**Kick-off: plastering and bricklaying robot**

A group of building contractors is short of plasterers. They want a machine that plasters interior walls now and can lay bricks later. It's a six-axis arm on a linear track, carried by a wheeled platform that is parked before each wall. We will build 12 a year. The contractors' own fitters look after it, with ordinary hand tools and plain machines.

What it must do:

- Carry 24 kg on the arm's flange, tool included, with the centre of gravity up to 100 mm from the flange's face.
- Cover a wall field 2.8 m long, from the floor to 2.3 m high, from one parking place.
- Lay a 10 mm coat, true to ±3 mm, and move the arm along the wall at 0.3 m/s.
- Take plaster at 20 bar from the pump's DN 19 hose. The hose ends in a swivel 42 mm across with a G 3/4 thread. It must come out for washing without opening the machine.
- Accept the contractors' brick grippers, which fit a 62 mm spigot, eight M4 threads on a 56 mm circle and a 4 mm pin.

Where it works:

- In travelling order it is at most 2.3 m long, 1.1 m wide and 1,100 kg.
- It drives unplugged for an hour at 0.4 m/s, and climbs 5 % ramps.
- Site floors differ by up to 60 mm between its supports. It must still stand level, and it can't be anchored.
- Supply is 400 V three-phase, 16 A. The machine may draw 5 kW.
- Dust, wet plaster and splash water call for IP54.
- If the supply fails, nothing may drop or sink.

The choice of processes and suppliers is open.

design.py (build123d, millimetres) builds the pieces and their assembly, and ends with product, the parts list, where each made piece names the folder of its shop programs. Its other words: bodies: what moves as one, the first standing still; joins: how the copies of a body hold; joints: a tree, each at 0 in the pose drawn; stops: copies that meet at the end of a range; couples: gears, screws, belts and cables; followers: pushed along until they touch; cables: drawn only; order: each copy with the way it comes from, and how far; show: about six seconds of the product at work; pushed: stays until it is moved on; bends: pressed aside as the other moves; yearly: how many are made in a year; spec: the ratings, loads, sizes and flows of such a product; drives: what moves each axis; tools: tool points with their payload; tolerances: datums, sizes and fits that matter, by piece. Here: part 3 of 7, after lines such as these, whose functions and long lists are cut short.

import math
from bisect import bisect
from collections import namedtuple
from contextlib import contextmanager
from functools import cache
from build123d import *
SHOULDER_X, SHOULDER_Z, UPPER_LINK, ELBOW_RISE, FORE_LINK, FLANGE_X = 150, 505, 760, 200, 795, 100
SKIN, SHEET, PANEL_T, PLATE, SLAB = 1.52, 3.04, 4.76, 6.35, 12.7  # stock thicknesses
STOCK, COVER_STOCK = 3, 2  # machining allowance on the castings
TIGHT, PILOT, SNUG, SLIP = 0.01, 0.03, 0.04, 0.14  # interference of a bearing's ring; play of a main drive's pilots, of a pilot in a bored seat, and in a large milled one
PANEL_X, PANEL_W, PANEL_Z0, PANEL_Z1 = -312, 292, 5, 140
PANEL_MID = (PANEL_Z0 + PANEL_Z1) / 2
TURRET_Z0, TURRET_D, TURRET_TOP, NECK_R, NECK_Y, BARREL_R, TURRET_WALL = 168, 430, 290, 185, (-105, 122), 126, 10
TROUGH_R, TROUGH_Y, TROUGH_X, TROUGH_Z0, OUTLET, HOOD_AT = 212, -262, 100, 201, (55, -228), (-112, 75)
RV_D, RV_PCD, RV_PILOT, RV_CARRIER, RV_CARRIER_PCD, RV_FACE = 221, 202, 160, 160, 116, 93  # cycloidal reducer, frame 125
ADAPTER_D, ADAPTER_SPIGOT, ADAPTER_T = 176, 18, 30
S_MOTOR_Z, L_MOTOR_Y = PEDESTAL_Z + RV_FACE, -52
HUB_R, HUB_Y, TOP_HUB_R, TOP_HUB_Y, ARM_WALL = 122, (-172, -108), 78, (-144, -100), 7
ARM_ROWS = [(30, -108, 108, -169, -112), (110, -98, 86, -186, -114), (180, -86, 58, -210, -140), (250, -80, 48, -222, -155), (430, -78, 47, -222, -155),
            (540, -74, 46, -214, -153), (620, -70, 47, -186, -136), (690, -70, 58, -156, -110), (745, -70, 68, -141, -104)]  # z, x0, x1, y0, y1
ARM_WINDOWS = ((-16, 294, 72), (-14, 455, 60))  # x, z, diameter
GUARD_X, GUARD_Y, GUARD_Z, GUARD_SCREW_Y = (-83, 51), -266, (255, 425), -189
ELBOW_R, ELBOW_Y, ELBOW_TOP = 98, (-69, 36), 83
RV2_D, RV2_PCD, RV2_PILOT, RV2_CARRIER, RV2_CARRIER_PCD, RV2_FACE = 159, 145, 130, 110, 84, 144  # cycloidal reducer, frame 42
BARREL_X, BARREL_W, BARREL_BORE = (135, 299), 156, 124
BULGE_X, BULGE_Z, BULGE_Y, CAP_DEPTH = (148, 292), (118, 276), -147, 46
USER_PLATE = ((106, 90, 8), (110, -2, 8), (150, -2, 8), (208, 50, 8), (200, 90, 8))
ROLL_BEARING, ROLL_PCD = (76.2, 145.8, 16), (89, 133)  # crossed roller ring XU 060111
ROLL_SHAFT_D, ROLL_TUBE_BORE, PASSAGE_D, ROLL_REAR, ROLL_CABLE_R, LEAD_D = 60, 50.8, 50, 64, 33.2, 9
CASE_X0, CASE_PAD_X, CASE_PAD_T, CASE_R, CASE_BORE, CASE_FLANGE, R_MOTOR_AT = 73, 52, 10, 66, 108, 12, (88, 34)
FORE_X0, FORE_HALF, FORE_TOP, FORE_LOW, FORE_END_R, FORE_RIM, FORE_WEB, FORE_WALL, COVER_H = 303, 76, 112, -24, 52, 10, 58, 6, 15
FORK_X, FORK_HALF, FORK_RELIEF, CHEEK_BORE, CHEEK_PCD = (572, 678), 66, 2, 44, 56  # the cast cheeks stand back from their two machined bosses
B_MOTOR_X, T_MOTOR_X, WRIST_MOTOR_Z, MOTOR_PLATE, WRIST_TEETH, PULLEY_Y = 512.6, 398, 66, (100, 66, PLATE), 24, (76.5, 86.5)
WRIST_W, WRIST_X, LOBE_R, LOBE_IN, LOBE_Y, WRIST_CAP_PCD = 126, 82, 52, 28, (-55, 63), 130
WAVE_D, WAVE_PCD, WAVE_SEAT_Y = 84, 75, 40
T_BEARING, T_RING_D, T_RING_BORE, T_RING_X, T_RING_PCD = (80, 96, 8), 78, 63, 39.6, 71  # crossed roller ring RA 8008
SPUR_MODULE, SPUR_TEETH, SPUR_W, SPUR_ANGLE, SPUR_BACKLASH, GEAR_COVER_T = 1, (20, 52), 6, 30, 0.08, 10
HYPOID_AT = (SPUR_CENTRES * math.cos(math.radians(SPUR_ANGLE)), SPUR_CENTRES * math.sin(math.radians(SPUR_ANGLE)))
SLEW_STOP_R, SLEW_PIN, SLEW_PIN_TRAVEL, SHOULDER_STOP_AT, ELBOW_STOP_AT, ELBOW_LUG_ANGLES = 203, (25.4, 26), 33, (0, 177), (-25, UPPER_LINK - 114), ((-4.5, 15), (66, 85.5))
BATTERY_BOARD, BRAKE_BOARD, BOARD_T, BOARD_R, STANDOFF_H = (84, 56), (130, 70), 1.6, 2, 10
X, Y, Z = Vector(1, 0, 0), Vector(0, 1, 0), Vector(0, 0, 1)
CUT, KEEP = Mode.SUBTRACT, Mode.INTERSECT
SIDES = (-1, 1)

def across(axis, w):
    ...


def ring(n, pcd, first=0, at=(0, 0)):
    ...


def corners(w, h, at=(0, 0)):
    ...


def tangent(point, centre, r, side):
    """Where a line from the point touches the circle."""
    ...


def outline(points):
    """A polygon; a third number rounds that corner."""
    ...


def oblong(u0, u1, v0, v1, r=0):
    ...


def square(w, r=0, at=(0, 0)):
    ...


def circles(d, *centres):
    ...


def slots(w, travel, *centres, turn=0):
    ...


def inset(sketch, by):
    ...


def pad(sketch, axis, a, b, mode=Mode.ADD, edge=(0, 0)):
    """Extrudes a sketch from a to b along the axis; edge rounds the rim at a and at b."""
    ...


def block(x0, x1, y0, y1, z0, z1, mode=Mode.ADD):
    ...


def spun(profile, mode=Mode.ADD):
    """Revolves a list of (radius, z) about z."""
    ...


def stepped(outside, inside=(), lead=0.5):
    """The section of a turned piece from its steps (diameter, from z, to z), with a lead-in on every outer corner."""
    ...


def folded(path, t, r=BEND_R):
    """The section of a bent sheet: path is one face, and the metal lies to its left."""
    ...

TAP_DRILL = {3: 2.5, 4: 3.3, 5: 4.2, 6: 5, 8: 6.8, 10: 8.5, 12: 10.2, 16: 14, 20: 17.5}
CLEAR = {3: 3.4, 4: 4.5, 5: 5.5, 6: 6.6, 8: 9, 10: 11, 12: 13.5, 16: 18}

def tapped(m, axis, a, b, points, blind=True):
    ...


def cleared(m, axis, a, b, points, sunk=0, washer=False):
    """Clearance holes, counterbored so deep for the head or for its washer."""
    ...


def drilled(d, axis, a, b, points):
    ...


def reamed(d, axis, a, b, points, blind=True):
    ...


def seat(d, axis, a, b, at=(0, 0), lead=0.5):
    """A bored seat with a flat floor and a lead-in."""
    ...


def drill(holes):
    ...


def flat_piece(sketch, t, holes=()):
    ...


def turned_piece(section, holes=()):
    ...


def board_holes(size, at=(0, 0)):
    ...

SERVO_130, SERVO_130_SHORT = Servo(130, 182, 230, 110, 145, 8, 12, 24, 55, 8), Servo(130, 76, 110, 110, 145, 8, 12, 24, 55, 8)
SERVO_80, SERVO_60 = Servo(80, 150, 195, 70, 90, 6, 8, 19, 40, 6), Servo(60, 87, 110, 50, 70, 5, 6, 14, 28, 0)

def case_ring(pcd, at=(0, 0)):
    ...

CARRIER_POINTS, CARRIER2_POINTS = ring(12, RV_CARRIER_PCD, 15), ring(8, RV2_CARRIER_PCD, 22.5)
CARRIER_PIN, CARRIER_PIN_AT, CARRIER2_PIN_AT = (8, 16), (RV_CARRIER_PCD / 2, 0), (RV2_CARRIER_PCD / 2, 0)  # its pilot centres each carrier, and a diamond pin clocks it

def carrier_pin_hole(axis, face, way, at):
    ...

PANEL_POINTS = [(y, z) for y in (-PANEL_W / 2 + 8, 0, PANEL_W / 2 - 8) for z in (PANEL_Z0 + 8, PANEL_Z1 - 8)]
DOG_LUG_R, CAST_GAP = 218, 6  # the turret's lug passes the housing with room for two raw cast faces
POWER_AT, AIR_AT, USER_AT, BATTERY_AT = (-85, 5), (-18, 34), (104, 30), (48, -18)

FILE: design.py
PANEL_SCREWS = cleared(5, "z", PANEL_T, 0, [(y, z - PANEL_MID) for y, z in PANEL_POINTS])
POWER_POINTS, SOCKET_POINTS = corners(52, 66), corners(27, 27)
PANEL_STANDOFFS = drilled(4.2, "z", PANEL_T, 0, board_holes(BATTERY_BOARD, BATTERY_AT))
PANEL_HOLES = (PANEL_SCREWS + tapped(4, "z", PANEL_T, 0, corners(52, 66, POWER_AT), blind=False) + tapped(3, "z", PANEL_T, 0, corners(27, 27, USER_AT), blind=False)
               + drilled(22, "z", PANEL_T, 0, [USER_AT]) + drilled(14.4, "z", PANEL_T, 0, [AIR_AT]) + PANEL_STANDOFFS)


def make_connector_panel():
    with BuildPart() as p:
        pad(oblong(-PANEL_W / 2, PANEL_W / 2, PANEL_Z0 - PANEL_MID, PANEL_Z1 - PANEL_MID, 5), "z", 0, PANEL_T)
        pad(oblong(-18, 18, -27, 27, 4).moved(Pos(*POWER_AT)), "z", 0, PANEL_T, CUT)
        drill(PANEL_HOLES)
    return p.part


POWER_SCREWS, SOCKET_SCREWS = cleared(4, "z", 5, 0, POWER_POINTS), cleared(3, "z", 3, 0, SOCKET_POINTS)
POWER_L = 128


def make_power_connector():
    with BuildPart() as p:
        pad(oblong(-32, 32, -39, 39, 5), "z", 0, 5)
        pad(oblong(-17, 17, -26, 26, 4), "z", -20, 0)
        pad(oblong(-20, 20, -31, 31, 6), "z", 5, 72, edge=(0, 8))
        pad(oblong(-26, 26, -12, 12, 3), "z", 14, 44)  # locking lever
        pad(outline(ring(6, 50)), "z", 72, 108)
        pad(circles(38), "z", 108, POWER_L, edge=(0, 5))
        drill(POWER_SCREWS)
    return p.part


def make_user_socket():  # shell size 20 with its cap
    with BuildPart() as p:
        pad(square(35, 3), "z", 0, 3)
        spun(stepped([(21, -14, 3), (24, 3, 14), (29, 14, 30)]))
        drill(SOCKET_SCREWS)
    return p.part


def make_air_fitting():  # 3/8 inch bulkhead union
    with BuildPart() as p:
        pad(circles(14), "z", -18, 28, edge=(0, 2))
        pad(outline(ring(6, 22)), "z", PANEL_T, PANEL_T + 9)
        pad(circles(8), "z", -18, 24, CUT)
    return p.part


# ================================================================ turret
NECK_REAR, LEAN, SLOPE = -70, 78 / 165, ((-45, 604), (135, 291))
ADAPTER_FLOOR = S_MOTOR_Z - ADAPTER_SPIGOT, L_MOTOR_Y - ADAPTER_SPIGOT
SHOULDER_AT = (SHOULDER_X, SHOULDER_Z)
TROUGH_COVER_POINTS = [(-168, 116), (-206, 0), (-158, -134), (-110, TROUGH_Y + 6), (TROUGH_X - 7, TROUGH_Y + 7), (TROUGH_X - 7, -172), (-20, -128), (-128, 0)]
HOOD_POINTS = [(HOOD_AT[0] + 8, HOOD_AT[1] + s * 30) for s in SIDES]
SLEW_DOG = tapped(12, "z", TURRET_Z0, TURRET_Z0 + 18, [(SLEW_STOP_R, 0)], blind=False)  # a screw's head is the dog of the slew stop
LUG_Y, LUG_TOP = (NECK_Y[0], -67), SHOULDER_Z + 152
LUG_FACE = (oblong(SHOULDER_X - 56, SHOULDER_X + 56, LUG_TOP, LUG_TOP + 26, 11), "y", LUG_Y[0], LUG_Y[1] + 1)
EYE_THREAD = tapped(16, "z", LUG_TOP, LUG_TOP - 28, [(SHOULDER_X - 18, sum(LUG_Y) / 2)])  # a DIN 580 M16 eye seats on the lug's machined top and is pulled along its shank
TURRET_HOLES = (seat(RV_D + 1, "z", TURRET_Z0, ADAPTER_FLOOR[0], lead=0) + seat(ADAPTER_D, "z", ADAPTER_FLOOR[0], ADAPTER_FLOOR[0] + 10)
                + tapped(8, "z", ADAPTER_FLOOR[0], ADAPTER_FLOOR[0] + 19, case_ring(RV_PCD))
                + seat(RV_D + 1, "y", NECK_Y[0], ADAPTER_FLOOR[1], SHOULDER_AT, 0) + seat(ADAPTER_D, "y", ADAPTER_FLOOR[1], ADAPTER_FLOOR[1] + 10, SHOULDER_AT)
                + tapped(8, "y", ADAPTER_FLOOR[1], ADAPTER_FLOOR[1] + 19, case_ring(RV_PCD, SHOULDER_AT))
                + tapped(5, "z", TURRET_TOP, TURRET_TOP - 10, TROUGH_COVER_POINTS + HOOD_POINTS) + SLEW_DOG + EYE_THREAD + tapped(10, "y", LUG_Y[1], LUG_Y[1] - 15, [(SHOULDER_X, LUG_TOP - 12)]))


def neck_plan(by=0, y0=NECK_Y[0], rear=NECK_REAR):
    with BuildSketch() as s:
        add(circles(2 * (NECK_R - by)))
        add(oblong(0, NECK_R + 1, y0, NECK_Y[1] - by), mode=KEEP)
        add(oblong(rear, 0, y0, NECK_Y[1] - by))
        fillet(s.vertices().group_by(Axis.Y)[-1].sort_by(Axis.X)[-1], 40 - by)
    return s.sketch


def trough_plan():
    side = lambda y: -math.sqrt(TROUGH_R**2 - y * y)
    with BuildSketch() as s:
        with BuildLine():
            ThreePointArc((side(NECK_Y[1]), NECK_Y[1]), (-TROUGH_R, 0), (side(-135), -135))
            Polyline((side(-135), -135), (-115, TROUGH_Y), (TROUGH_X, TROUGH_Y), (TROUGH_X, NECK_Y[1]), (side(NECK_Y[1]), NECK_Y[1]))
        make_face()
    return s.sketch


def trough_opening():
    with BuildSketch() as s:
        add(inset(trough_plan(), 13))
        add(circles(272), mode=CUT)
        add(oblong(-60, 200, -140, 200), mode=CUT)
        add(oblong(-115, 200, -20, 200), mode=CUT)
    return s.sketch


def cast_turret():
    with BuildPart() as upright:
        extrude(across("z", TURRET_TOP) * neck_plan(), 165 * math.hypot(1, LEAN), dir=(LEAN, 0, 1))
        pad(circles(2 * BARREL_R, SHOULDER_AT), "y", NECK_Y[0], NECK_Y[1])
        pad(oblong(SHOULDER_X - 42, SHOULDER_X + 42, SHOULDER_Z + 100, LUG_TOP + COVER_STOCK, 6), "y", *LUG_Y)  # lug for a lifting eye
        pad(outline([(SLOPE[0][0] - 18, 644), SLOPE[0], SLOPE[1], (200, SLOPE[1][1]), (200, 644)]), "x", -200, 400, CUT)
        pad(outline([(88, 380), (99, 326), (200, 326), (200, 380)]), "x", -200, 400, CUT)  # blunts the rim
        extrude(across("z", TURRET_TOP) * neck_plan(12, -41, -200), 165 * math.hypot(1, LEAN), dir=(LEAN, 0, 1), mode=CUT)
        pad(circles(2 * BARREL_R - 26, SHOULDER_AT), "y", -42, 200, CUT, edge=(8, 0))
    with BuildSketch() as plan:
        add(trough_plan())
        add(neck_plan())
    with BuildSketch() as room:
        add(inset(plan.sketch, TURRET_WALL + 3))
        add(circles(2 * 120), mode=CUT)
    with BuildPart() as p:
        r = TURRET_D / 2
        spun([(0, TURRET_Z0), (r, TURRET_Z0, 3), (r, TURRET_Z0 + 18, 7), (NECK_R + 5, TURRET_Z0 + 18, 4), (NECK_R + 5, 220, 22), (0, 220)])
        pad(oblong(r - 10, DOG_LUG_R, -16, 16, 5), "z", TURRET_Z0, TURRET_Z0 + 18)  # backs the dog of the slew stop
        pad(plan.sketch, "z", TROUGH_Z0, TURRET_TOP)
        add(upright.part)
        pad(room.sketch, "z", TROUGH_Z0 + 9, TURRET_TOP - 18, CUT)
        pad(trough_opening(), "z", TURRET_TOP - 20, TURRET_TOP, CUT)
        spun([(124, TURRET_Z0), (172, TURRET_Z0), (172, 197, 8), (124, 197, 8)], CUT)
        pad(oblong(-170, -128, -50, 50, 18), "z", TURRET_Z0, TURRET_TOP - 30, CUT)  # the harness comes up here
        pad(oblong(-30, 30, 226, 266, 18), "x", 150, 220, CUT)
        pad(oblong(-82, 82, -69, 69, 12), "z", S_MOTOR_Z, 410, CUT)  # well of the slew motor
        for d, top in ((136, 480), (116, 530)):  # room to lift that motor out
            pad(circles(d), "z", 400, top, CUT)
        for axis, face, floor, at, far in (("z", TURRET_Z0, ADAPTER_FLOOR[0], (0, 0), S_MOTOR_Z + 16), ("y", NECK_Y[0], ADAPTER_FLOOR[1], SHOULDER_AT, -30)):
            pad(circles(RV_D - 3, at), axis, face, floor - 2, CUT)
            pad(circles(ADAPTER_D - 4, at), axis, face, far, CUT)
            pad(circles(ADAPTER_D + 2, at), axis, floor + 9, far, CUT)
    return p.part


def make_turret():
    with BuildPart() as p:
        add(cast_turret())
        pad(*LUG_FACE, CUT)
        drill(TURRET_HOLES)
    return p.part


TROUGH_SCREWS = cleared(5, "z", SHEET, 0, TROUGH_COVER_POINTS)


def make_trough_cover():
    with BuildPart() as p:
        pad(inset(trough_plan(), 0.5), "z", 0, SHEET)
        pad(outline([(-140, 130), (-140, 40, 5), (-120, 30, 5), (-120, -50, 30), (-60, -120, 30), (110, -120), (110, 130)]), "z", 0, SHEET, CUT)
        drill(TROUGH_SCREWS + drilled(44, "z", SHEET, 0, [OUTLET]))
    return p.part


def make_thumb_screw():
    return turned_piece(stepped([(5, -10, 0), (9, 0, 12), (16, 12, 22)]))


HOOD_SCREWS = cleared(5, "z", 5, 0, [(x - HOOD_AT[0], y - HOOD_AT[1]) for x, y in HOOD_POINTS])


def make_cable_hood():
    """Leads the cables of the first two motors out of the trough."""
    with BuildPart() as p:
        pad(outline([(-23, 0), (23, 0), (23, 48, 22.5), (-23, 48, 22.5)]), "x", -27, 40, edge=(0, 0))
        pad(oblong(-4, 20, -38, 38, 5), "z", 0, 5)
        pad(outline([(-19, -1), (19, -1), (19, 44, 18.5), (-19, 44, 18.5)]), "x", -23, 40, CUT)
        drill(HOOD_SCREWS)
    return p.part


# ================================================================ lower arm (origin on the shoulder axis)
def arm_row(z):
    """The section at z, on a curve through the rows that never overshoots them."""
    k = min(max(bisect([r[0] for r in ARM_ROWS], z) - 1, 0), len(ARM_ROWS) - 2)
    rates = [[(v - u) / (b[0] - a[0]) for u, v in zip(a, b)] for a, b in zip(ARM_ROWS, ARM_ROWS[1:])]
    slopes = [rates[0], *([2 * p * q / (p + q) if p * q > 0 else 0 for p, q in zip(a, b)] for a, b in zip(rates, rates[1:])), rates[-1]]
    h = ARM_ROWS[k + 1][0] - ARM_ROWS[k][0]
    t = (z - ARM_ROWS[k][0]) / h
    return [(1 + 2 * t) * (1 - t) ** 2 * a + t * (1 - t) ** 2 * h * p + t * t * (3 - 2 * t) * b + t * t * (t - 1) * h * q for a, b, p, q in zip(ARM_ROWS[k], ARM_ROWS[k + 1], slopes[k], slopes[k + 1])]


def arm_loft(z0, z1, wall, mode=Mode.ADD):
    rows = [arm_row(z0 + (z1 - z0) * k / 30) for k in range(31)]
    loft([across("z", z) * oblong(x0 + wall, x1 - wall, y0 + wall, y1 - wall, 15 - wall) for z, x0, x1, y0, y1 in rows], mode=mode)


L_CARRIER_Y, U_CARRIER_Y = L_MOTOR_Y - RV_FACE, ELBOW_Y[1] - RV2_FACE
HUB_BOLTS = cleared(12, "y", HUB_Y[0] - 14, L_CARRIER_Y, CARRIER_POINTS, 25, washer=True)
TOP_HUB_BOLTS = cleared(10, "y", TOP_HUB_Y[0] - 10, U_CARRIER_Y, [(x, z + UPPER_LINK) for x, z in CARRIER2_POINTS], 22, washer=True)
GUARD_POINTS = [(GUARD_SCREW_Y, GUARD_Z[0] + 20), (GUARD_SCREW_Y, GUARD_Z[1] - 20)]
ARM_BOSSES, ARM_FACE_Y = [(x, z) for x in (-68, 38) for z in (286, 394)], ARM_ROWS[3][4]
ARM_STOPS = ((SHOULDER_STOP_AT, HUB_Y[1] - 1), (ELBOW_STOP_AT, TOP_HUB_Y[1] - 1))
ARM_PINS = carrier_pin_hole("y", L_CARRIER_Y, -1, CARRIER_PIN_AT) + carrier_pin_hole("y", U_CARRIER_Y, -1, (CARRIER2_PIN_AT[0], UPPER_LINK))
ARM_THREADS = ([h for at, y in ARM_STOPS for h in tapped(12, "y", y, y - 21, [at])] + tapped(6, "y", ARM_FACE_Y + 3, ARM_FACE_Y - 6, ARM_BOSSES)
               + tapped(5, "y", ARM_FACE_Y, ARM_FACE_Y - ARM_WALL, [(x, 378) for x in (-36, 12)], blind=False) + [h for x, s in zip(GUARD_X, SIDES) for h in tapped(5, "x", x, x - s * 14, GUARD_POINTS, blind=False)])
LOWER_ARM_HOLES = HUB_BOLTS + TOP_HUB_BOLTS + seat(RV_CARRIER, "y", L_CARRIER_Y + 4, L_CARRIER_Y) + seat(RV2_CARRIER, "y", TOP_HUB_Y[1], U_CARRIER_Y, (0, UPPER_LINK)) + ARM_PINS + ARM_THREADS

def cast_lower_arm():
    with BuildPart() as p:
        arm_loft(ARM_ROWS[0][0], ARM_ROWS[-1][0], 0)
        pad(circles(2 * HUB_R), "y", *HUB_Y, edge=(14, 2))
        pad(circles(2 * TOP_HUB_R, (0, UPPER_LINK)), "y", *TOP_HUB_Y, edge=(10, 2))
        pad(oblong(-35, 42, 118, 200, 12), "y", -160, HUB_Y[1] - 1, edge=(0, 6))  # pad of the shoulder stop
        pad(oblong(-52, 6, 580, 690, 26), "y", -165, -108, edge=(0, 10))  # pad of the elbow stop
        pad(oblong(-45, -5, 588, 666, 16), "y", -112, TOP_HUB_Y[1] - 1, edge=(0, 3))
        pad(circles(18, *GUARD_POINTS), "x", *GUARD_X)
        arm_loft(135, 655, ARM_WALL, CUT)
        pad(circles(14, *ARM_BOSSES), "y", ARM_FACE_Y - 17, ARM_FACE_Y + 3, edge=(0, 2))  # bosses for user fittings
        for x, z, d in ARM_WINDOWS:  # they carry the core; a rim inside stiffens each, and the outer wall is closed
            pad(circles(d + 2 * ARM_WALL + 4, (x, z)), "y", ARM_FACE_Y - 22, ARM_FACE_Y - 4, edge=(3, 0))
            pad(circles(d, (x, z)), "y", -185, -140, CUT)
        pad(circles(228), "y", -118, -100, CUT, edge=(3, 0))
        pad(circles(192), "y", L_CARRIER_Y + 4, -110, CUT, edge=(3, 0))
    return p.part


def make_lower_arm():
    with BuildPart() as p:
        add(cast_lower_arm())
        drill(LOWER_ARM_HOLES)
    return p.part


AXIS_BUFFER_L = 24
AXIS_BUFFER_BOLT = cleared(12, "z", AXIS_BUFFER_L, 0, [(0, 0)], 12)


def make_axis_buffer():  # meets the turret's neck, or a lug of the elbow housing, a few degrees beyond the working range
    return turned_piece([(0, 0), (18, 0), (18, AXIS_BUFFER_L, 3), (0, AXIS_BUFFER_L)], AXIS_BUFFER_BOLT)


GUARD_PATH = [(GUARD_X[0] - SKIN, -176), (GUARD_X[0] - SKIN, GUARD_Y), (GUARD_X[1] + SKIN, GUARD_Y), (GUARD_X[1] + SKIN, -176)]
GUARD_SCREWS = [h for x, s in zip(GUARD_X, SIDES) for h in cleared(5, "x", x + s * SKIN, x, GUARD_POINTS)]
GUARD_R = 8


def make_harness_guard():
    with BuildPart() as p:
        pad(folded(GUARD_PATH, SKIN, GUARD_R), "z", *GUARD_Z)
        drill(GUARD_SCREWS)
    return p.part


# ================================================================ elbow housing (origin on the elbow axis)
ROLL_AT = (0, ELBOW_RISE)
ROLL_SEAT_X = BARREL_X[1] - ROLL_BEARING[2]
CASE_POINTS, CASE_LONG_POINT = [p for k, p in enumerate(ring(4, 154, 45)) if k != 1], (-40, 58)  # the fourth screw goes through the case, beside the pinion
CAP_POINTS = [(x, z) for x in (BULGE_X[0] + 5.5, BULGE_X[1] - 5.5) for z in (BULGE_Z[0] + 44, BULGE_Z[1] - 44)] + [(sum(BULGE_X) / 2, z) for z in (BULGE_Z[0] + 5.5, BULGE_Z[1] - 5.5)]
U_CABLE_AT, R_CABLE_AT = (116, -10), (BULGE_Y - 18, ELBOW_RISE + 22)
USER_POINTS, USER_SOCKET_AT, USER_AIR_AT = [(114, 82), (118, 6), (147, 6), (194, 82)], (138, 44), (176, 59)
ELBOW_PLUGS = tapped(8, "y", ELBOW_Y[1], ELBOW_Y[1] - 24, [(-74, 0), (0, -74)], blind=False)  # grease filler and vent
MARK_X, MARK_Y, RIB_X, RIB_Z = BARREL_X[1] - 9, BARREL_W / 2 + 5, (170, 238), ELBOW_RISE + 92
MARK_SCREW = tapped(5, "y", MARK_Y, MARK_Y - 12, [(MARK_X, ELBOW_RISE - 48)])
OUTER_THREADS = MARK_SCREW + tapped(4, "y", MARK_Y, MARK_Y - 4, [(MARK_X, ELBOW_RISE + 15 * k) for k in (-1, 0, 1)]) + tapped(8, "z", RIB_Z, RIB_Z - 12, [(x, y) for x in RIB_X for y in (-38, 52)])
ELBOW_HOLES = (ELBOW_PLUGS + seat(RV2_PILOT, "y", ELBOW_Y[0], ELBOW_Y[0] + 15) + tapped(6, "y", ELBOW_Y[0], ELBOW_Y[0] + 15, case_ring(RV2_PCD))
               + seat(SERVO_130.pilot, "y", ELBOW_Y[1], ELBOW_Y[1] - 8) + tapped(8, "y", ELBOW_Y[1], ELBOW_Y[1] - 16, ring(4, SERVO_130.pcd, 45))
               + seat(ROLL_BEARING[1] + SLIP, "x", BARREL_X[1], ROLL_SEAT_X, ROLL_AT) + tapped(5, "x", ROLL_SEAT_X, ROLL_SEAT_X - 12, ring(8, ROLL_PCD[1], 22.5, ROLL_AT))
               + seat(BARREL_BORE, "x", BARREL_X[0], BARREL_X[0] + 6, ROLL_AT) + tapped(6, "x", BARREL_X[0], BARREL_X[0] + 15, [(y, ELBOW_RISE + z) for y, z in CASE_POINTS])
               + tapped(6, "x", BARREL_X[0], BARREL_X[0] + 23, [(CASE_LONG_POINT[0], ELBOW_RISE + CASE_LONG_POINT[1])], blind=False)
               + tapped(4, "y", BULGE_Y, BULGE_Y + 12, CAP_POINTS) + tapped(4, "y", ELBOW_Y[1], ELBOW_Y[1] - 9, USER_POINTS))


def bulge_outline(by=0):
    return oblong(BULGE_X[0] + by, BULGE_X[1] - by, BULGE_Z[0] + by, BULGE_Z[1] - by, 42 - by)


def elbow_barrel_outline(by=0):
    with BuildSketch() as s:
        add(circles(2 * (ELBOW_R - by)))
        add(oblong(-120, 120, ELBOW_TOP - by, 120), mode=CUT)
    return s.sketch


def cast_elbow_housing():
    toe = (BARREL_X[1] - 8, ELBOW_RISE - BARREL_W / 2 + 4)
    heel = tangent(toe, (0, 0), ELBOW_R - 1, -1)
    with BuildPart() as p:
        pad(elbow_barrel_outline(), "y", ELBOW_Y[0] - STOCK, ELBOW_Y[1] + STOCK)
        pad(outline([(0, 0), heel, toe, (toe[0], 170), (BARREL_X[0] + 4, 170), (BARREL_X[0] + 4, 122, 10), (75, ELBOW_TOP - 2, 25), (0, ELBOW_TOP - 2)]), "y", ELBOW_Y[0] + 3, ELBOW_Y[1] - 3, edge=(7, 7))
        pad(outline([(-113, -10, 5), (-60, -10), (-30, ELBOW_TOP - 1), (-113, ELBOW_TOP - 1, 5)]), "y", -44, -22)  # ear
        for angles in ELBOW_LUG_ANGLES:  # lugs of the elbow stop
            sector = lambda r0, r1: outline([(*ring(1, 2 * r, a)[0], 3) for r, a in ((r0, angles[0]), (r1, angles[0]), (r1, angles[1]), (r0, angles[1]))])
            pad(sector(ELBOW_R + 5, 121), "y", ELBOW_Y[0] - 23, ELBOW_Y[0] + 10, edge=(2, 0))
            pad(sector(70, 113), "y", ELBOW_Y[0] + 4, ELBOW_Y[0] + 22)
        pad(square(BARREL_W, 50, ROLL_AT), "x", BARREL_X[0] - STOCK, BARREL_X[1] + STOCK)
        for x in RIB_X:  # mounting ribs
            pad(oblong(x - 11, x + 11, -52, 66, 10), "z", ELBOW_RISE + 50, RIB_Z, edge=(0, 3))
        pad(oblong(MARK_X - 8, MARK_X + 8, ELBOW_RISE - 58, ELBOW_RISE + 32, 3), "y", 50, MARK_Y)  # pad for the roll axis's zero mark
        pad(bulge_outline(), "y", BULGE_Y - STOCK, -20)
        pad(outline(USER_PLATE), "y", 20, ELBOW_Y[1] + STOCK)
        pad(circles(BARREL_BORE - 4, ROLL_AT), "x", BARREL_X[0] - STOCK, ROLL_SEAT_X - 18, CUT)
        pad(square(BARREL_W - 18, 44, ROLL_AT), "x", BARREL_X[0] + 22, ROLL_SEAT_X - 18, CUT, edge=(6, 6))
        pad(circles(110, ROLL_AT), "x", ROLL_SEAT_X - 20, BARREL_X[1] + STOCK, CUT)
        pad(circles(ROLL_BEARING[1] - 5, ROLL_AT), "x", ROLL_SEAT_X + 2.5, BARREL_X[1] + STOCK, CUT)
        pad(bulge_outline(11), "y", BULGE_Y - STOCK, BULGE_Y + 20, CUT)
        pad(oblong(BARREL_X[0] + 26, ROLL_SEAT_X - 22, BULGE_Z[0] + 16, BULGE_Z[1] - 16, 30), "y", BULGE_Y, -40, CUT)
        pad(outline([(104, -8, 6), (125, -8, 10), (250, 110, 8), (250, 140), (162, 140), (162, 112, 6), (104, 80, 8)]), "y", ELBOW_Y[0] + 12, ELBOW_Y[1] - 18, CUT, edge=(4, 4))
        pad(outline([(122, 74, 8), (124, 16, 8), (146, 16, 8), (194, 58, 5), (186, 74, 5)]), "y", 0, ELBOW_Y[1] + STOCK, CUT)
        pad(circles(28, U_CABLE_AT), "z", -60, 5, CUT)  # passes the motor's plug
        pad(elbow_barrel_outline(11), "y", ELBOW_Y[0] + 22, ELBOW_Y[1] - 24, CUT)
        pad(circles(SERVO_130.pilot - 5), "y", ELBOW_Y[0] - STOCK, ELBOW_Y[1] + STOCK, CUT)
        pad(circles(RV2_PILOT - 5), "y", ELBOW_Y[0] - STOCK, 0, CUT)
    return p.part


ELBOW_FACES = [(circles(2 * ELBOW_R + 2), "y", ELBOW_Y[0] - STOCK, ELBOW_Y[0]), (bulge_outline(-1), "y", BULGE_Y - STOCK, BULGE_Y),
               (circles(2 * ELBOW_R + 2), "y", ELBOW_Y[1] + STOCK, ELBOW_Y[1]), (oblong(100, 214, -8, 96, 12), "y", ELBOW_Y[1] + STOCK, ELBOW_Y[1]),
               (square(BARREL_W + 2, 50, ROLL_AT), "x", BARREL_X[1] + STOCK, BARREL_X[1]), (square(BARREL_W + 2, 50, ROLL_AT), "x", BARREL_X[0] - STOCK, BARREL_X[0])]


def machined(casting, faces, holes):
    with BuildPart() as p:
        add(casting)
        for face in faces:
            pad(*face, CUT)
        drill(holes)
    return p.part


def make_elbow_housing():
    return machined(cast_elbow_housing(), ELBOW_FACES, ELBOW_HOLES + OUTER_THREADS)


CAP_SCREWS = cleared(4, "y", BULGE_Y - 6, BULGE_Y, CAP_POINTS)
PLUG_HOLE = 22  # passes the plug of a 400 W motor; a split grommet closes it
CAP_INLET, CAP_PORT = (198, BULGE_Y - 23), drilled(PLUG_HOLE, "x", BULGE_X[0] + 10.5, BULGE_X[0] + 14, [R_CABLE_AT])


def cast_harness_cap():
    with BuildPart() as p:
        pad(bulge_outline(), "y", BULGE_Y - 6, BULGE_Y + COVER_STOCK)
        pad(bulge_outline(10.5), "y", BULGE_Y - CAP_DEPTH, BULGE_Y - 6, edge=(16, 0))
        pad(bulge_outline(14), "y", BULGE_Y - CAP_DEPTH + 3.5, BULGE_Y + COVER_STOCK, CUT, edge=(12.5, 0))
        pad(circles(34, CAP_INLET), "z", BULGE_Z[0] - 5, BULGE_Z[0] + 40, CUT)
    return p.part


def make_grommet():
    return turned_piece(stepped([(PLUG_HOLE + 2, -1.5, 0), (PLUG_HOLE, 0, 3.5), (PLUG_HOLE + 2, 3.5, 5)], [(LEAD_D, -1.5, 5)], 0.4))


CAP_FACES = [(bulge_outline(-1), "y", BULGE_Y + COVER_STOCK, BULGE_Y)]


def make_harness_cap():
    return machined(cast_harness_cap(), CAP_FACES, CAP_SCREWS + CAP_PORT)


USER_SCREWS = cleared(4, "y", ELBOW_Y[1] + PANEL_T, ELBOW_Y[1], USER_POINTS)
USER_PLATE_HOLES = USER_SCREWS + tapped(3, "y", ELBOW_Y[1] + PANEL_T, ELBOW_Y[1], corners(27, 27, USER_SOCKET_AT), blind=False) + [
    h for d, at in ((22, USER_SOCKET_AT), (14.4, USER_AIR_AT)) for h in drilled(d, "y", ELBOW_Y[1] + PANEL_T, ELBOW_Y[1], [at])]


def make_user_plate():
    with BuildPart() as p:
        pad(outline(USER_PLATE), "y", ELBOW_Y[1], ELBOW_Y[1] + PANEL_T)
        drill(USER_PLATE_HOLES)
    return p.part


# ================================================================ roll axis (z runs along the forearm, from the elbow axis; x is left, y up)
ROLL_OUTER_BOLTS = cleared(5, "z", ROLL_BEARING[2], 0, ring(8, ROLL_PCD[1], 22.5), 5.5)
ROLL_POINTS = ring(8, ROLL_PCD[0], 22.5)
ROLL_FLANGE_Z, TAIL_BEARING, TAIL_Z = ROLL_SEAT_X - 22, (60, 78, 10), BARREL_X[0] - 6  # 6812
R_RING_Z = R_MOTOR_AT[0] + 8
ROLL_BOLTS = cleared(6, "z", ROLL_FLANGE_Z, ROLL_SEAT_X, ROLL_POINTS)
# The ring gear, its shim and the tail bearing's inner ring are clamped to the shaft's shoulder by a sleeve nut, M58 x 1.5. The shim sets the ring's mounting distance,
# and the tail bearing's outer ring floats in the gear case, so that the roll bearing alone places the gear.
ROLL_SHOULDER_D, ROLL_SHOULDER_Z, ROLL_SHIM_T, ROLL_NUT_D = 64, TAIL_Z + TAIL_BEARING[2], 1, 65
ROLL_THREAD_D, ROLL_THREAD_PITCH, ROLL_THREAD_END, ROLL_RELIEF_D, ROLL_RELIEF_W = 58, 1.5, ROLL_REAR + 12, 56, 3
ROLL_SHAFT_SECTION = stepped([(ROLL_THREAD_D, ROLL_REAR, ROLL_THREAD_END + ROLL_RELIEF_W), (ROLL_SHAFT_D, ROLL_THREAD_END + ROLL_RELIEF_W, ROLL_SHOULDER_Z), (ROLL_SHOULDER_D, ROLL_SHOULDER_Z, ROLL_FLANGE_Z),
                              (104, ROLL_FLANGE_Z, ROLL_SEAT_X), (ROLL_BEARING[0] - SNUG, ROLL_SEAT_X, BARREL_X[1] + 4)], [(ROLL_TUBE_BORE, ROLL_REAR, BARREL_X[1] + 4)], 0.3)
ROLL_SHAFT_HOLES = cleared(6, "z", ROLL_SEAT_X, ROLL_FLANGE_Z, ROLL_POINTS)
LEAD_SLOTS = [(oblong(-5.5, 5.5, ROLL_FLANGE_Z - 24, BARREL_X[1] + 12, 5.4), "x", s * 52, s * (ROLL_CABLE_R - LEAD_D / 2 - 0.2)) for s in SIDES]  # open, so that the wrist's leads are laid in with their plugs on
ROLL_KEY, ROLL_KEY_Z, ROLL_KEY_FLOOR = (8, 5, 22), R_RING_Z + 14, 27.3
ROLL_KEYSEAT = (oblong(-ROLL_KEY[0] / 2, ROLL_KEY[0] / 2, ROLL_KEY_Z - ROLL_KEY[2] / 2, ROLL_KEY_Z + ROLL_KEY[2] / 2, 3.99), "y", ROLL_SHAFT_D / 2, ROLL_KEY_FLOOR)


def make_roll_outer_ring():
    return turned_piece(stepped([(ROLL_BEARING[1], 0, ROLL_BEARING[2])], [(110.2, 0, ROLL_BEARING[2])], 0), ROLL_OUTER_BOLTS)


def make_roll_inner_ring():
    return turned_piece(stepped([(110, 0, ROLL_BEARING[2])], [(ROLL_BEARING[0], 0, ROLL_BEARING[2])], 0), cleared(6, "z", 0, ROLL_BEARING[2], ROLL_POINTS))


def make_roll_shaft():
    with BuildPart() as p:
        spun(ROLL_SHAFT_SECTION)
        spun(stepped([(ROLL_SHAFT_D + 2, *(relief := (ROLL_THREAD_END, ROLL_THREAD_END + ROLL_RELIEF_W)))], [(ROLL_RELIEF_D, *relief)], 0), CUT)
        for way in (ROLL_KEYSEAT, *LEAD_SLOTS):
            pad(*way, CUT)
        drill(ROLL_SHAFT_HOLES)
    return p.part


ROLL_NUT_THREAD_END, SPANNER_SLOT = ROLL_THREAD_END - 1, (6.35, 2.5)


def roll_nut_section(bore=ROLL_THREAD_D):
    """Both ends of the thread are chamfered to beyond its root, whatever the bore that it is cut in."""
    r, pilot, mouth, lead = ROLL_NUT_D / 2, (ROLL_SHAFT_D + SNUG) / 2, ROLL_THREAD_D / 2 + 0.4, 0.4
    sink = mouth - bore / 2
    return [(r - lead, ROLL_REAR), (r, ROLL_REAR + lead), (r, R_RING_Z - lead), (r - lead, R_RING_Z), (pilot + lead, R_RING_Z), (pilot, R_RING_Z - lead), (pilot, ROLL_NUT_THREAD_END),
            (mouth, ROLL_NUT_THREAD_END), (bore / 2, ROLL_NUT_THREAD_END - sink), (bore / 2, ROLL_REAR + sink), (mouth, ROLL_REAR)]


def make_roll_nut():  # slim enough to pass the pinion; the lid's seal runs on it, and threadlocker locks and seals its thread
    with BuildPart() as p:
        spun(roll_nut_section())
        block(-ROLL_NUT_D, ROLL_NUT_D, -SPANNER_SLOT[0] / 2, SPANNER_SLOT[0] / 2, ROLL_REAR, ROLL_REAR + SPANNER_SLOT[1], CUT)
    return p.part


CIRCLIPS = {20: (19, 24.2, 1.2)}  # DIN 471, by the shaft: groove, outside, thickness


def circlip(shaft):  # without its lugs
    groove, outside, t = CIRCLIPS[shaft]
    with BuildPart() as p:
        spun(stepped([(outside, 0, t)], [(groove, 0, t)], 0))
        block(-shaft / 20, shaft / 20, -outside, 0, 0, t, CUT)
    return p.part


# The teeth of the bought hypoid sets and the inside of the bought reducers are not drawn
def make_roll_ring_gear():
    with BuildPart() as p:
        spun([(30.01, R_RING_Z), (36, R_RING_Z), (36, R_RING_Z + 1), (38, R_RING_Z), (52, R_RING_Z), (52, R_RING_Z + 14), (40, R_RING_Z + 18), (36, R_RING_Z + 22), (36, TAIL_Z - ROLL_SHIM_T), (30.01, TAIL_Z - ROLL_SHIM_T)])
        block(-4.01, 4.01, 0, ROLL_KEY_FLOOR + ROLL_KEY[1] + 0.2, R_RING_Z, TAIL_Z, CUT)
    return p.part


# the roll pinion has a bearing of its own, which keeps its thrust off the motor; z = 0 is the flat of the gear case, and +z points into it
THRUST_BEARING, HOUSING_T, THRUST_Z, ROLL_SET_SCREW_Z = (20, 37, 13), 17, (-9, 4), 8  # 3904
ROLL_PINION_THREAD = tapped(4, "x", 12, 6, [(0, ROLL_SET_SCREW_Z)], blind=False)
SHIM = 0.5  # one shim under the pinion's collar sets its depth, and a second takes up the float under its circlip
THRUST_SHIMS = (THRUST_Z[0] - SHIM, THRUST_Z[1])
THRUST_CLIP_Z, SPIGOT_END = THRUST_SHIMS[0] - CIRCLIPS[20][2], THRUST_Z[1] - 0.2
PINION_HOUSING_HOLES = (seat(THRUST_BEARING[1] - TIGHT, "z", SPIGOT_END, THRUST_Z[0]) + seat(SERVO_60.pilot, "z", -HOUSING_T, 4 - HOUSING_T) + seat(32, "z", 4 - HOUSING_T, THRUST_Z[0], lead=0)
                        + cleared(SERVO_60.m, "z", -HOUSING_T, 0, ring(4, SERVO_60.pcd, 45)))


def make_roll_pinion():  # 34 off the ring's axis, which gives the set 60 % efficiency and 1.4 kN of thrust at rated torque
    d, groove = THRUST_BEARING[0] + TIGHT, (CIRCLIPS[20][0], THRUST_CLIP_Z - 0.1, THRUST_SHIMS[0])
    return turned_piece(stepped([(d, -13, groove[1]), groove, (d, groove[2], THRUST_Z[1] + SHIM), (24, THRUST_Z[1] + SHIM, 14), (15, 14, 46)], lead=0),
                        ROLL_PINION_THREAD + seat(SERVO_60.shaft + 0.02, "z", -13, SERVO_60.out - HOUSING_T + 0.5))


def make_pinion_housing():
    with BuildPart() as p:
        pad(square(SERVO_60.w, 4), "z", -HOUSING_T, 0)
        pad(circles(SERVO_60.pilot - SNUG), "z", 0, SPIGOT_END)
        drill(PINION_HOUSING_HOLES)
    return p.part


CASE_BOLTS = cleared(6, "z", BARREL_X[0] - CASE_FLANGE, BARREL_X[0], CASE_POINTS)
CASE_LONG_BOLT, LID_POINTS = cleared(6, "z", CASE_X0, BARREL_X[0], [CASE_LONG_POINT]), ring(4, 120, 33)
R_MOTOR_SPOT = (R_MOTOR_AT[1], R_MOTOR_AT[0])
GEAR_CASE_HOLES = (CASE_BOLTS + CASE_LONG_BOLT + seat(CASE_BORE, "z", CASE_X0, TAIL_Z - 8) + seat(TAIL_BEARING[1] + PILOT, "z", BARREL_X[0] + 4, TAIL_Z - 1) + seat(75, "z", TAIL_Z - 1, TAIL_Z - 8, lead=0)
                   + tapped(4, "z", CASE_X0, CASE_X0 + 10, LID_POINTS)
                   + seat(SERVO_60.pilot, "x", -CASE_R, 4 - CASE_R, R_MOTOR_SPOT) + seat(31, "x", 4 - CASE_R, 5.5 - CASE_R, R_MOTOR_SPOT, 0) + seat(26, "x", 5.5 - CASE_R, 15 - CASE_R, R_MOTOR_SPOT, 0)
                   + seat(18, "x", 15 - CASE_R, 36 - CASE_R, R_MOTOR_SPOT, 0)
                   + tapped(5, "x", -CASE_R, CASE_PAD_T - CASE_R, ring(4, SERVO_60.pcd, 45, R_MOTOR_SPOT)[2:], blind=False)
                   + tapped(5, "x", -CASE_R, 8.5 - CASE_R, ring(4, SERVO_60.pcd, 45, R_MOTOR_SPOT)[:2]))


@cache
def gear_case_outline():
    """Round, with a flat for the motor."""
    r, top, low = CASE_R - 0.5, (-CASE_R, R_MOTOR_AT[1] + 30), (-CASE_R, R_MOTOR_AT[1] - 30)
    with BuildSketch() as s:
        with BuildLine():
            flat = Polyline(tangent(top, (0, 0), r, -1), top, low, tangent(low, (0, 0), r, 1))
            ThreePointArc(flat @ 1, (r, 0), flat @ 0)
        make_face()
    return s.sketch


def make_gear_case():
    with BuildPart() as p:
        pad(gear_case_outline(), "z", CASE_PAD_X, BARREL_X[0] - CASE_FLANGE)
        block(CASE_PAD_T - CASE_R, CASE_R, -CASE_R, CASE_R, CASE_PAD_X, CASE_X0, CUT)
        pad(outline([(*p, 25 if k == 1 else 47) for k, p in enumerate(ring(4, (BARREL_W - 6) * math.sqrt(2), 45))]), "z", BARREL_X[0] - CASE_FLANGE, BARREL_X[0])
        pad(circles(BARREL_BORE - SLIP), "z", BARREL_X[0], BARREL_X[0] + 4)
        drill(GEAR_CASE_HOLES)
    return p.part


ROLL_SEAL = (ROLL_NUT_D, 80, 8)
LID_SECTION = stepped([(2 * CASE_R - 2, ROLL_REAR, CASE_X0), (CASE_BORE - SLIP, CASE_X0, CASE_X0 + 3)], [(ROLL_NUT_D + 2, ROLL_REAR, ROLL_REAR + 4), (ROLL_SEAL[1], ROLL_REAR + 4, CASE_X0 + 3)])
LID_FLAT = CASE_PAD_T - CASE_R + 0.5
LID_SCREWS = cleared(4, "z", ROLL_REAR, CASE_X0, LID_POINTS)


def make_gear_lid():
    with BuildPart() as p:
        spun(LID_SECTION)
        block(-CASE_R, LID_FLAT, -CASE_R, CASE_R, ROLL_REAR, CASE_X0, CUT)
        drill(LID_SCREWS)
    return p.part


# ================================================================ forearm (origin on the roll axis, over the elbow axis)
WRIST_AT = (FORE_LINK, 0)
KNEE_TOP, KNEE_LOW = (585, FORE_TOP), (610, FORE_LOW)
FORE_COVER_POINTS = [(FORE_X0 + 5.5, 55), (356, FORE_TOP - 5.5), (460, FORE_TOP - 5.5), (560, 106), (655, 87), (750, 60), (FORE_LINK + FORE_END_R - 5, 0), (725, -36.7), (635, -22.7),
                     (540, FORE_LOW + 5), (430, FORE_LOW + 5), (325, FORE_LOW + 5)]
MOTOR_SIDES = ((1, B_MOTOR_X), (-1, T_MOTOR_X))
PLATE_SCREW_X, CHEEK_Y = 41, FORK_HALF + FORE_WALL
WAVE_SCREWS, TRUNNION_SCREW_COUNT = 10, 6
ROOM_FLOOR, HATCH_X, HATCH_T, PLUG_REACH = (26, 32), (T_MOTOR_X + 30, B_MOTOR_X - 29), 3.42, 40
HATCH_POINTS = [(x, s * 36) for x in (HATCH_X[0] - 8, HATCH_X[1] + 8) for s in SIDES]
HATCH_PORTS = [(x - s * (SERVO_60.w / 2 + 1 + PLUG_REACH), s * (FORE_WEB - SERVO_60.body)) for s, x in MOTOR_SIDES]
CHEEK_BOLTS = cleared(4, "y", CHEEK_Y, FORK_HALF, ring(WAVE_SCREWS, CHEEK_PCD, 0, WRIST_AT))
# Three studs through both side walls clamp the casting to its milling fixture; set screws close the two holes in the cheeks afterwards
CLAMP_POINTS = [(334, 55), (455, 88), (FORE_LINK - 44, 11)]
CLAMP_HOLES = [h for s in SIDES for h in drilled(TAP_DRILL[6], "y", s * (FORE_WEB - 2), s * (FORE_WEB - 2 - FORE_WALL), CLAMP_POINTS[:2])]
CLAMP_THREADS = [h for s in SIDES for h in tapped(6, "y", s * (CHEEK_Y + FORK_RELIEF), s * (FORK_HALF + FORK_RELIEF), CLAMP_POINTS[2:], blind=False)]
FOREARM_HOLES = (CLAMP_HOLES + CLAMP_THREADS + seat(ROLL_BEARING[0], "x", BARREL_X[1], BARREL_X[1] + 4.5) + tapped(6, "x", BARREL_X[1], BARREL_X[1] + 14, ROLL_POINTS) + tapped(4, "z", *ROOM_FLOOR, HATCH_POINTS, blind=False)
                 + CHEEK_BOLTS + tapped(4, "y", -CHEEK_Y, -FORK_HALF, ring(TRUNNION_SCREW_COUNT, CHEEK_PCD, 0, WRIST_AT), blind=False)
                 + [h for s in SIDES for at in FORE_COVER_POINTS for h in tapped(4, "y", s * FORE_HALF, s * (FORK_HALF + FORK_RELIEF), [at], blind=at[0] < FORK_X[1])]
                 + [h for s, x in MOTOR_SIDES for h in seat(70, "y", s * FORE_HALF, s * CHEEK_Y, WRIST_AT, 0)
                    + seat(CHEEK_BORE, "y", s * CHEEK_Y, s * (FORK_HALF - 2), WRIST_AT)
                    + tapped(5, "y", s * FORE_WEB, s * (FORE_WEB - FORE_WALL - 2), [(x + k * PLATE_SCREW_X, WRIST_MOTOR_Z) for k in SIDES], blind=False)])


@cache
def fore_outline():
    top, low = tangent(KNEE_TOP, WRIST_AT, FORE_END_R, -1), tangent(KNEE_LOW, WRIST_AT, FORE_END_R, 1)
    with BuildSketch() as s:
        with BuildLine():
            Polyline(top, KNEE_TOP, (343, FORE_TOP), (FORE_X0, 76), (FORE_X0, FORE_LOW), KNEE_LOW, low)
            ThreePointArc(low, (FORE_LINK + FORE_END_R, 0), top)
        make_face()
        for corner, r in ((KNEE_TOP, 300), (KNEE_LOW, 400), ((343, FORE_TOP), 22), ((FORE_X0, 76), 18), ((FORE_X0, FORE_LOW), 16)):
            fillet(s.vertices().sort_by_distance((*corner, 0))[0], r)
    return s.sketch


def fork_slot(more):
    with BuildSketch() as s:
        with Locations((FORK_X[1], 0)):
            Ellipse(FORK_X[1] - FORK_X[0] + more, FORK_HALF + more)
        add(oblong(FORK_X[1], FORE_LINK + 100, -FORK_HALF - more, FORK_HALF + more))
    return s.sketch


def motor_pad(x, more=0):
    return oblong(x - MOTOR_PLATE[0] / 2 - more, x + MOTOR_PLATE[0] / 2 + more, WRIST_MOTOR_Z - MOTOR_PLATE[1] / 2 - more, WRIST_MOTOR_Z + MOTOR_PLATE[1] / 2 + more, 7 + more)


def cast_forearm():
    inner, root = FORE_WEB - FORE_WALL - 2, 321
    with BuildPart() as belt_rooms:
        for s in SIDES:
            pad(inset(fore_outline(), FORE_RIM), "y", s * (FORE_WEB - 2), s * 100)
        pad(fork_slot(FORK_RELIEF + FORE_WALL), "z", -100, 200, CUT)
        block(FORE_X0 - 10, root, -100, 100, -100, 200, CUT)
    with BuildPart() as middle:
        pad(inset(fore_outline(), FORE_WALL + 1), "y", -inner, inner)
        block(root, FORK_X[1], -inner, inner, -100, 30)
        pad(fork_slot(FORK_RELIEF + FORE_WALL), "z", 26, 200, CUT)
        block(root, FORK_X[1], -100, 100, *ROOM_FLOOR, CUT)  # floor of the motor room, over the hose's way
        block(FORE_X0 - 10, root, -100, 100, -100, 200, CUT)
        block(FORK_X[1], FORE_LINK + 100, -100, 100, -100, 200, CUT)
    with BuildPart() as p:
        pad(fore_outline(), "y", -FORE_HALF - STOCK, FORE_HALF + STOCK)
        pad(circles(148), "x", FORE_X0 - 1, root, edge=(0, 3))
        pad(circles(108), "x", BARREL_X[1] - STOCK, FORE_X0)
        for s in SIDES:
            pad(outline([(root - 4, -50), (root + 60, FORE_LOW + 2), (root - 4, FORE_LOW + 2)]), "y", s * inner, s * (inner + 8))
        add(belt_rooms.part, mode=CUT)
        add(middle.part, mode=CUT)
        pad(fork_slot(FORK_RELIEF), "z", -100, 200, CUT)
        for s, x in MOTOR_SIDES:
            pad(motor_pad(x, 0.5), "y", s * (FORE_WEB - 3), s * (FORE_WEB + 2))
            pad(circles(66, WRIST_AT), "y", s * (FORK_HALF - 2), s * CHEEK_Y)
        for _, x in MOTOR_SIDES:
            pad(square(63, 5, (x, WRIST_MOTOR_Z)), "y", -FORE_WEB - 5, FORE_WEB + 5, CUT)
        pad(oblong(*HATCH_X, -44, 44, 8), "z", 20, 36, CUT)  # hatch between the two motors' sockets
        pad(circles(PASSAGE_D + 1), "x", BARREL_X[1] - STOCK, root + 2, CUT)
        pad(oblong(-38, 38, -7, 7, 4), "x", BARREL_X[1] - STOCK, root + 2, CUT)  # their leads lie in open notches
        pad(circles(CHEEK_BORE - 5, WRIST_AT), "y", -100, 100, CUT)
    return p.part


def forearm_faces():
    return ([(inset(fore_outline(), -1), "y", s * (FORE_HALF + STOCK), s * FORE_HALF) for s in SIDES] + [(motor_pad(x, 1), "y", s * (FORE_WEB + 2), s * FORE_WEB) for s, x in MOTOR_SIDES]
            + [(circles(110), "x", BARREL_X[1] - STOCK, BARREL_X[1])] + [(circles(67, WRIST_AT), "y", s * (FORK_HALF - 2), s * FORK_HALF) for s in SIDES])


def make_forearm():
    return machined(cast_forearm(), forearm_faces(), FOREARM_HOLES)


HATCH_SCREWS = cleared(4, "z", 0, HATCH_T, HATCH_POINTS)


def make_hatch_cover():  # closes the motor room against the hose's way
    return flat_piece(oblong(HATCH_X[0] - 15, HATCH_X[1] + 15, -48, 48, 4), HATCH_T, HATCH_SCREWS + drilled(PLUG_HOLE, "z", 0, HATCH_T, HATCH_PORTS))


COVER_FLOOR = FORE_HALF + COVER_H - 4


def pulley_rooms(side):
    return [h for at in ((dict(MOTOR_SIDES)[side], WRIST_MOTOR_Z), WRIST_AT) for h in seat(48, "y", side * COVER_FLOOR, side * (PULLEY_Y[1] + 1.5), at, 0)]


def fore_cover_screws(side):
    return cleared(4, "y", side * (FORE_HALF + COVER_H), side * FORE_HALF, FORE_COVER_POINTS, 5)


def cast_fore_cover(side):
    face, dome, rise = FORE_HALF + COVER_H, 42, 7
    with BuildPart() as p:
        pad(fore_outline(), "y", side * (FORE_HALF - COVER_STOCK), side * face, edge=(0, 7))
        with BuildSketch(Plane.XY) as crown:
            with BuildLine():
                arc = RadiusArc((FORE_LINK, side * (face + rise)), (FORE_LINK + dome, side * (face - 0.5)), side * (dome**2 + (rise + 0.5) ** 2) / (2 * rise + 1))
                Polyline(arc @ 1, (FORE_LINK, side * (face - 0.5)), arc @ 0)
            make_face()
        revolve(axis=Axis((FORE_LINK, 0, 0), Y))
        pad(inset(fore_outline(), FORE_RIM + 0.5), "y", side * (FORE_HALF - COVER_STOCK), side * COVER_FLOOR, CUT, edge=(0, 3))
    return p.part


def fore_cover_face(side):
    return [(inset(fore_outline(), -1), "y", side * (FORE_HALF - COVER_STOCK), side * FORE_HALF)]


def make_left_cover():
    return machined(cast_fore_cover(1), fore_cover_face(1), fore_cover_screws(1) + pulley_rooms(1))


def make_right_cover():
    return machined(cast_fore_cover(-1), fore_cover_face(-1), fore_cover_screws(-1) + pulley_rooms(-1))


MOTOR_PLATE_SCREWS = cleared(5, "z", MOTOR_PLATE[2], 0, [(s * PLATE_SCREW_X, 0) for s in SIDES])
MOTOR_PLATE_HOLES = drilled(SERVO_60.pilot + 0.2, "z", MOTOR_PLATE[2], 0, [(0, 0)]) + tapped(5, "z", MOTOR_PLATE[2], 0, ring(4, SERVO_60.pcd, 45), blind=False)


def make_motor_plate():  # its slots tension the belt
    with BuildPart() as p:
        pad(oblong(-MOTOR_PLATE[0] / 2 + 1, MOTOR_PLATE[0] / 2 - 1, -MOTOR_PLATE[1] / 2, MOTOR_PLATE[1] / 2, 7), "z", 0, MOTOR_PLATE[2])
        pad(slots(CLEAR[5], 3, *[(h.at.X, 0) for h in MOTOR_PLATE_SCREWS]), "z", 0, MOTOR_PLATE[2], CUT)
        drill(MOTOR_PLATE_HOLES)
    return p.part


# ================================================================ wrist (origin where the last three axes meet)
T_SEAT_X, GEAR_FLOOR, GEAR_COVER_X = WRIST_X - T_BEARING[2], LOBE_Y[0] + SPUR_W + 2, 71
GEAR_COVER_POINTS, GEAR_COVER_DOWELS = [(-28, -26), (-28, 26), (62, -36), (63, 38)], [(-36, 0), (34, -34)]
WRIST_CAP_POINTS = ring(4, WRIST_CAP_PCD, 45)
SMALL_BEARING, PINION_BEARING, TRUNNION_BEARING = (10, 19, 5), (10, 26, 8), (25, 37, 7)  # 6800, 7000 A, 6805
SLEEVE_X, SLEEVE_D, RING_SHOULDER = (18, T_RING_X - 1), (53, 55), 85
WRIST_CAP_T, CLAMP_LIP, FLANGE_SEAL_W, NIP = 12, 4.5, 6, 0.02  # the tool bearing stands NIP proud of its seat, so that the cap's lip clamps it
NECK_SEAT_Y = GEAR_FLOOR + PINION_BEARING[2]
WRIST_HOLES = (seat(T_BEARING[1] - TIGHT, "x", WRIST_X, T_SEAT_X + NIP) + seat(RING_SHOULDER + 4, "x", T_SEAT_X + NIP, T_SEAT_X - 5, lead=0) + seat(T_RING_D + 1, "x", T_SEAT_X - 5, SLEEVE_X[1], lead=0)
               + seat(SLEEVE_D[0], "x", SLEEVE_X[1], SLEEVE_X[0] - 6, lead=0) + tapped(5, "x", WRIST_X, WRIST_X - 11, WRIST_CAP_POINTS)
               + seat(WAVE_D, "y", LOBE_Y[1], WAVE_SEAT_Y) + tapped(4, "y", WAVE_SEAT_Y, LOBE_IN - 1.5, ring(8, WAVE_PCD, 22.5))
               + seat(58, "y", LOBE_Y[0], GEAR_FLOOR, HYPOID_AT, 0) + seat(26, "y", LOBE_Y[0], GEAR_FLOOR, lead=0)
               + seat(PINION_BEARING[1] - TIGHT, "y", GEAR_FLOOR, NECK_SEAT_Y, HYPOID_AT) + seat(17, "y", NECK_SEAT_Y, -24.5, HYPOID_AT, 0)
               + tapped(4, "y", LOBE_Y[0], LOBE_Y[0] + 9, GEAR_COVER_POINTS) + reamed(4, "y", LOBE_Y[0], LOBE_Y[0] + 6, GEAR_COVER_DOWELS))


def lobe_outline(r, x1):
    return outline([(-r, -r, r - 0.5), (x1, -r), (x1, r), (-r, r, r - 0.5)])


def cast_wrist_body():
    with BuildPart() as p:
        pad(lobe_outline(LOBE_R, GEAR_COVER_X), "y", LOBE_Y[0] - 2, LOBE_Y[1], edge=(0, 3))
        pad(oblong(-60, SLEEVE_X[0], -LOBE_IN, LOBE_IN, 10), "z", -70, 70, CUT)  # the hose swings between the lobes
        pad(oblong(LOBE_Y[0] + 1, LOBE_Y[1] - 1, -60, 60, 42), "x", 36, GEAR_COVER_X + 2, edge=(8, 0))
        pad(square(WRIST_W, 38), "x", GEAR_COVER_X + 1, WRIST_X + STOCK)
        pad(circles(14, *WRIST_CAP_POINTS), "x", 58, WRIST_X, edge=(3, 0))
        pad(circles(SLEEVE_D[0] - 5), "x", 0, WRIST_X + STOCK, CUT)
        pad(circles(T_RING_D - 4), "x", T_RING_X + 2, WRIST_X + STOCK, CUT)
        pad(circles(T_BEARING[1] - 5), "x", T_SEAT_X + 2.5, WRIST_X + STOCK, CUT)
        pad(circles(WAVE_D - 5), "y", WAVE_SEAT_Y + 2.5, LOBE_Y[1] + 1, CUT)
    return p.part

WRIST_FACES = [(square(WRIST_W + 2, 38), "x", WRIST_X + STOCK, WRIST_X), (oblong(-70, GEAR_COVER_X + 0.5, -70, 70, 7), "y", LOBE_Y[0] - 2, LOBE_Y[0])]


def make_wrist_body():
    return machined(cast_wrist_body(), WRIST_FACES, WRIST_HOLES)


GEAR_COVER_Y = LOBE_Y[0] - GEAR_COVER_T
GEAR_COVER_SCREWS = cleared(4, "y", GEAR_COVER_Y, LOBE_Y[0], GEAR_COVER_POINTS, 4.4)
GEAR_COVER_HOLES = (GEAR_COVER_SCREWS + reamed(4, "y", LOBE_Y[0], GEAR_COVER_Y, GEAR_COVER_DOWELS, blind=False) + seat(TRUNNION_BEARING[1] - TIGHT, "y", GEAR_COVER_Y, GEAR_COVER_Y + 7)
                    + seat(33, "y", GEAR_COVER_Y + 7, LOBE_Y[0], lead=0) + seat(PINION_BEARING[1] - TIGHT, "y", LOBE_Y[0], LOBE_Y[0] - 7, HYPOID_AT) + seat(21, "y", LOBE_Y[0] - 7, LOBE_Y[0] - 9, HYPOID_AT, 0))


def make_gear_cover():
    with BuildPart() as p:
        pad(outline([(-51, -51, 50.5), (GEAR_COVER_X - 1, -51, 5), (GEAR_COVER_X - 1, 51, 5), (-51, 51, 50.5)]), "y", GEAR_COVER_Y, LOBE_Y[0])
        drill(GEAR_COVER_HOLES)
    return p.part


# on the bend axis: z runs outward from the wrist's middle
INPUT_Z, INPUT_FLAT, FLAT_Z = 58, 4, PULLEY_Y[0] + 0.5
GENERATOR_D, GENERATOR_BORE, GENERATOR_Z = 49, 9, (WAVE_SEAT_Y + 2.2, INPUT_Z - 2)  # size 20: pitch diameter 50.8
BEND_KEY, BEND_KEY_Z, BEND_KEY_FLOOR, BEND_KEYWAY = (3, 3, 10), 50, 2.7, 5.9  # DIN 6885
BEND_KEYSEAT = (oblong(-BEND_KEY[0] / 2, BEND_KEY[0] / 2, BEND_KEY_Z - BEND_KEY[2] / 2, BEND_KEY_Z + BEND_KEY[2] / 2, 1.49), "x", GENERATOR_BORE / 2, BEND_KEY_FLOOR)
WAVE_BOLTS = cleared(4, "z", WAVE_SEAT_Y + 20, WAVE_SEAT_Y, ring(8, WAVE_PCD, 22.5))
WAVE_THREADS = tapped(4, "z", FORK_HALF, FORK_HALF - 8, ring(WAVE_SCREWS, CHEEK_PCD))


def make_wave_output():
    return turned_piece(stepped([(WAVE_D - SNUG, WAVE_SEAT_Y, WAVE_SEAT_Y + 20)], [(20, WAVE_SEAT_Y, WAVE_SEAT_Y + 2), (66.2, WAVE_SEAT_Y + 2, WAVE_SEAT_Y + 20)], 0), WAVE_BOLTS)


def make_wave_fixed():
    z = WAVE_SEAT_Y + 2.1
    return turned_piece(stepped([(66, z, FORK_HALF)], [(GENERATOR_D + 0.2, z, GENERATOR_Z[1] + 0.1), (CHEEK_BORE, GENERATOR_Z[1] + 0.1, FORK_HALF)], 0), WAVE_THREADS)


def make_wave_generator():  # goes into the wrist with its reducer, before the wrist enters the fork
    with BuildPart() as p:
        spun(stepped([(GENERATOR_D, *GENERATOR_Z)], [(GENERATOR_BORE, *GENERATOR_Z)]))
        block(0, BEND_KEYWAY, -BEND_KEY[0] / 2 - 0.01, BEND_KEY[0] / 2 + 0.01, *GENERATOR_Z, CUT)
    return p.part


BEND_JOURNAL = (SMALL_BEARING[0] + TIGHT, INPUT_Z, PULLEY_Y[1])
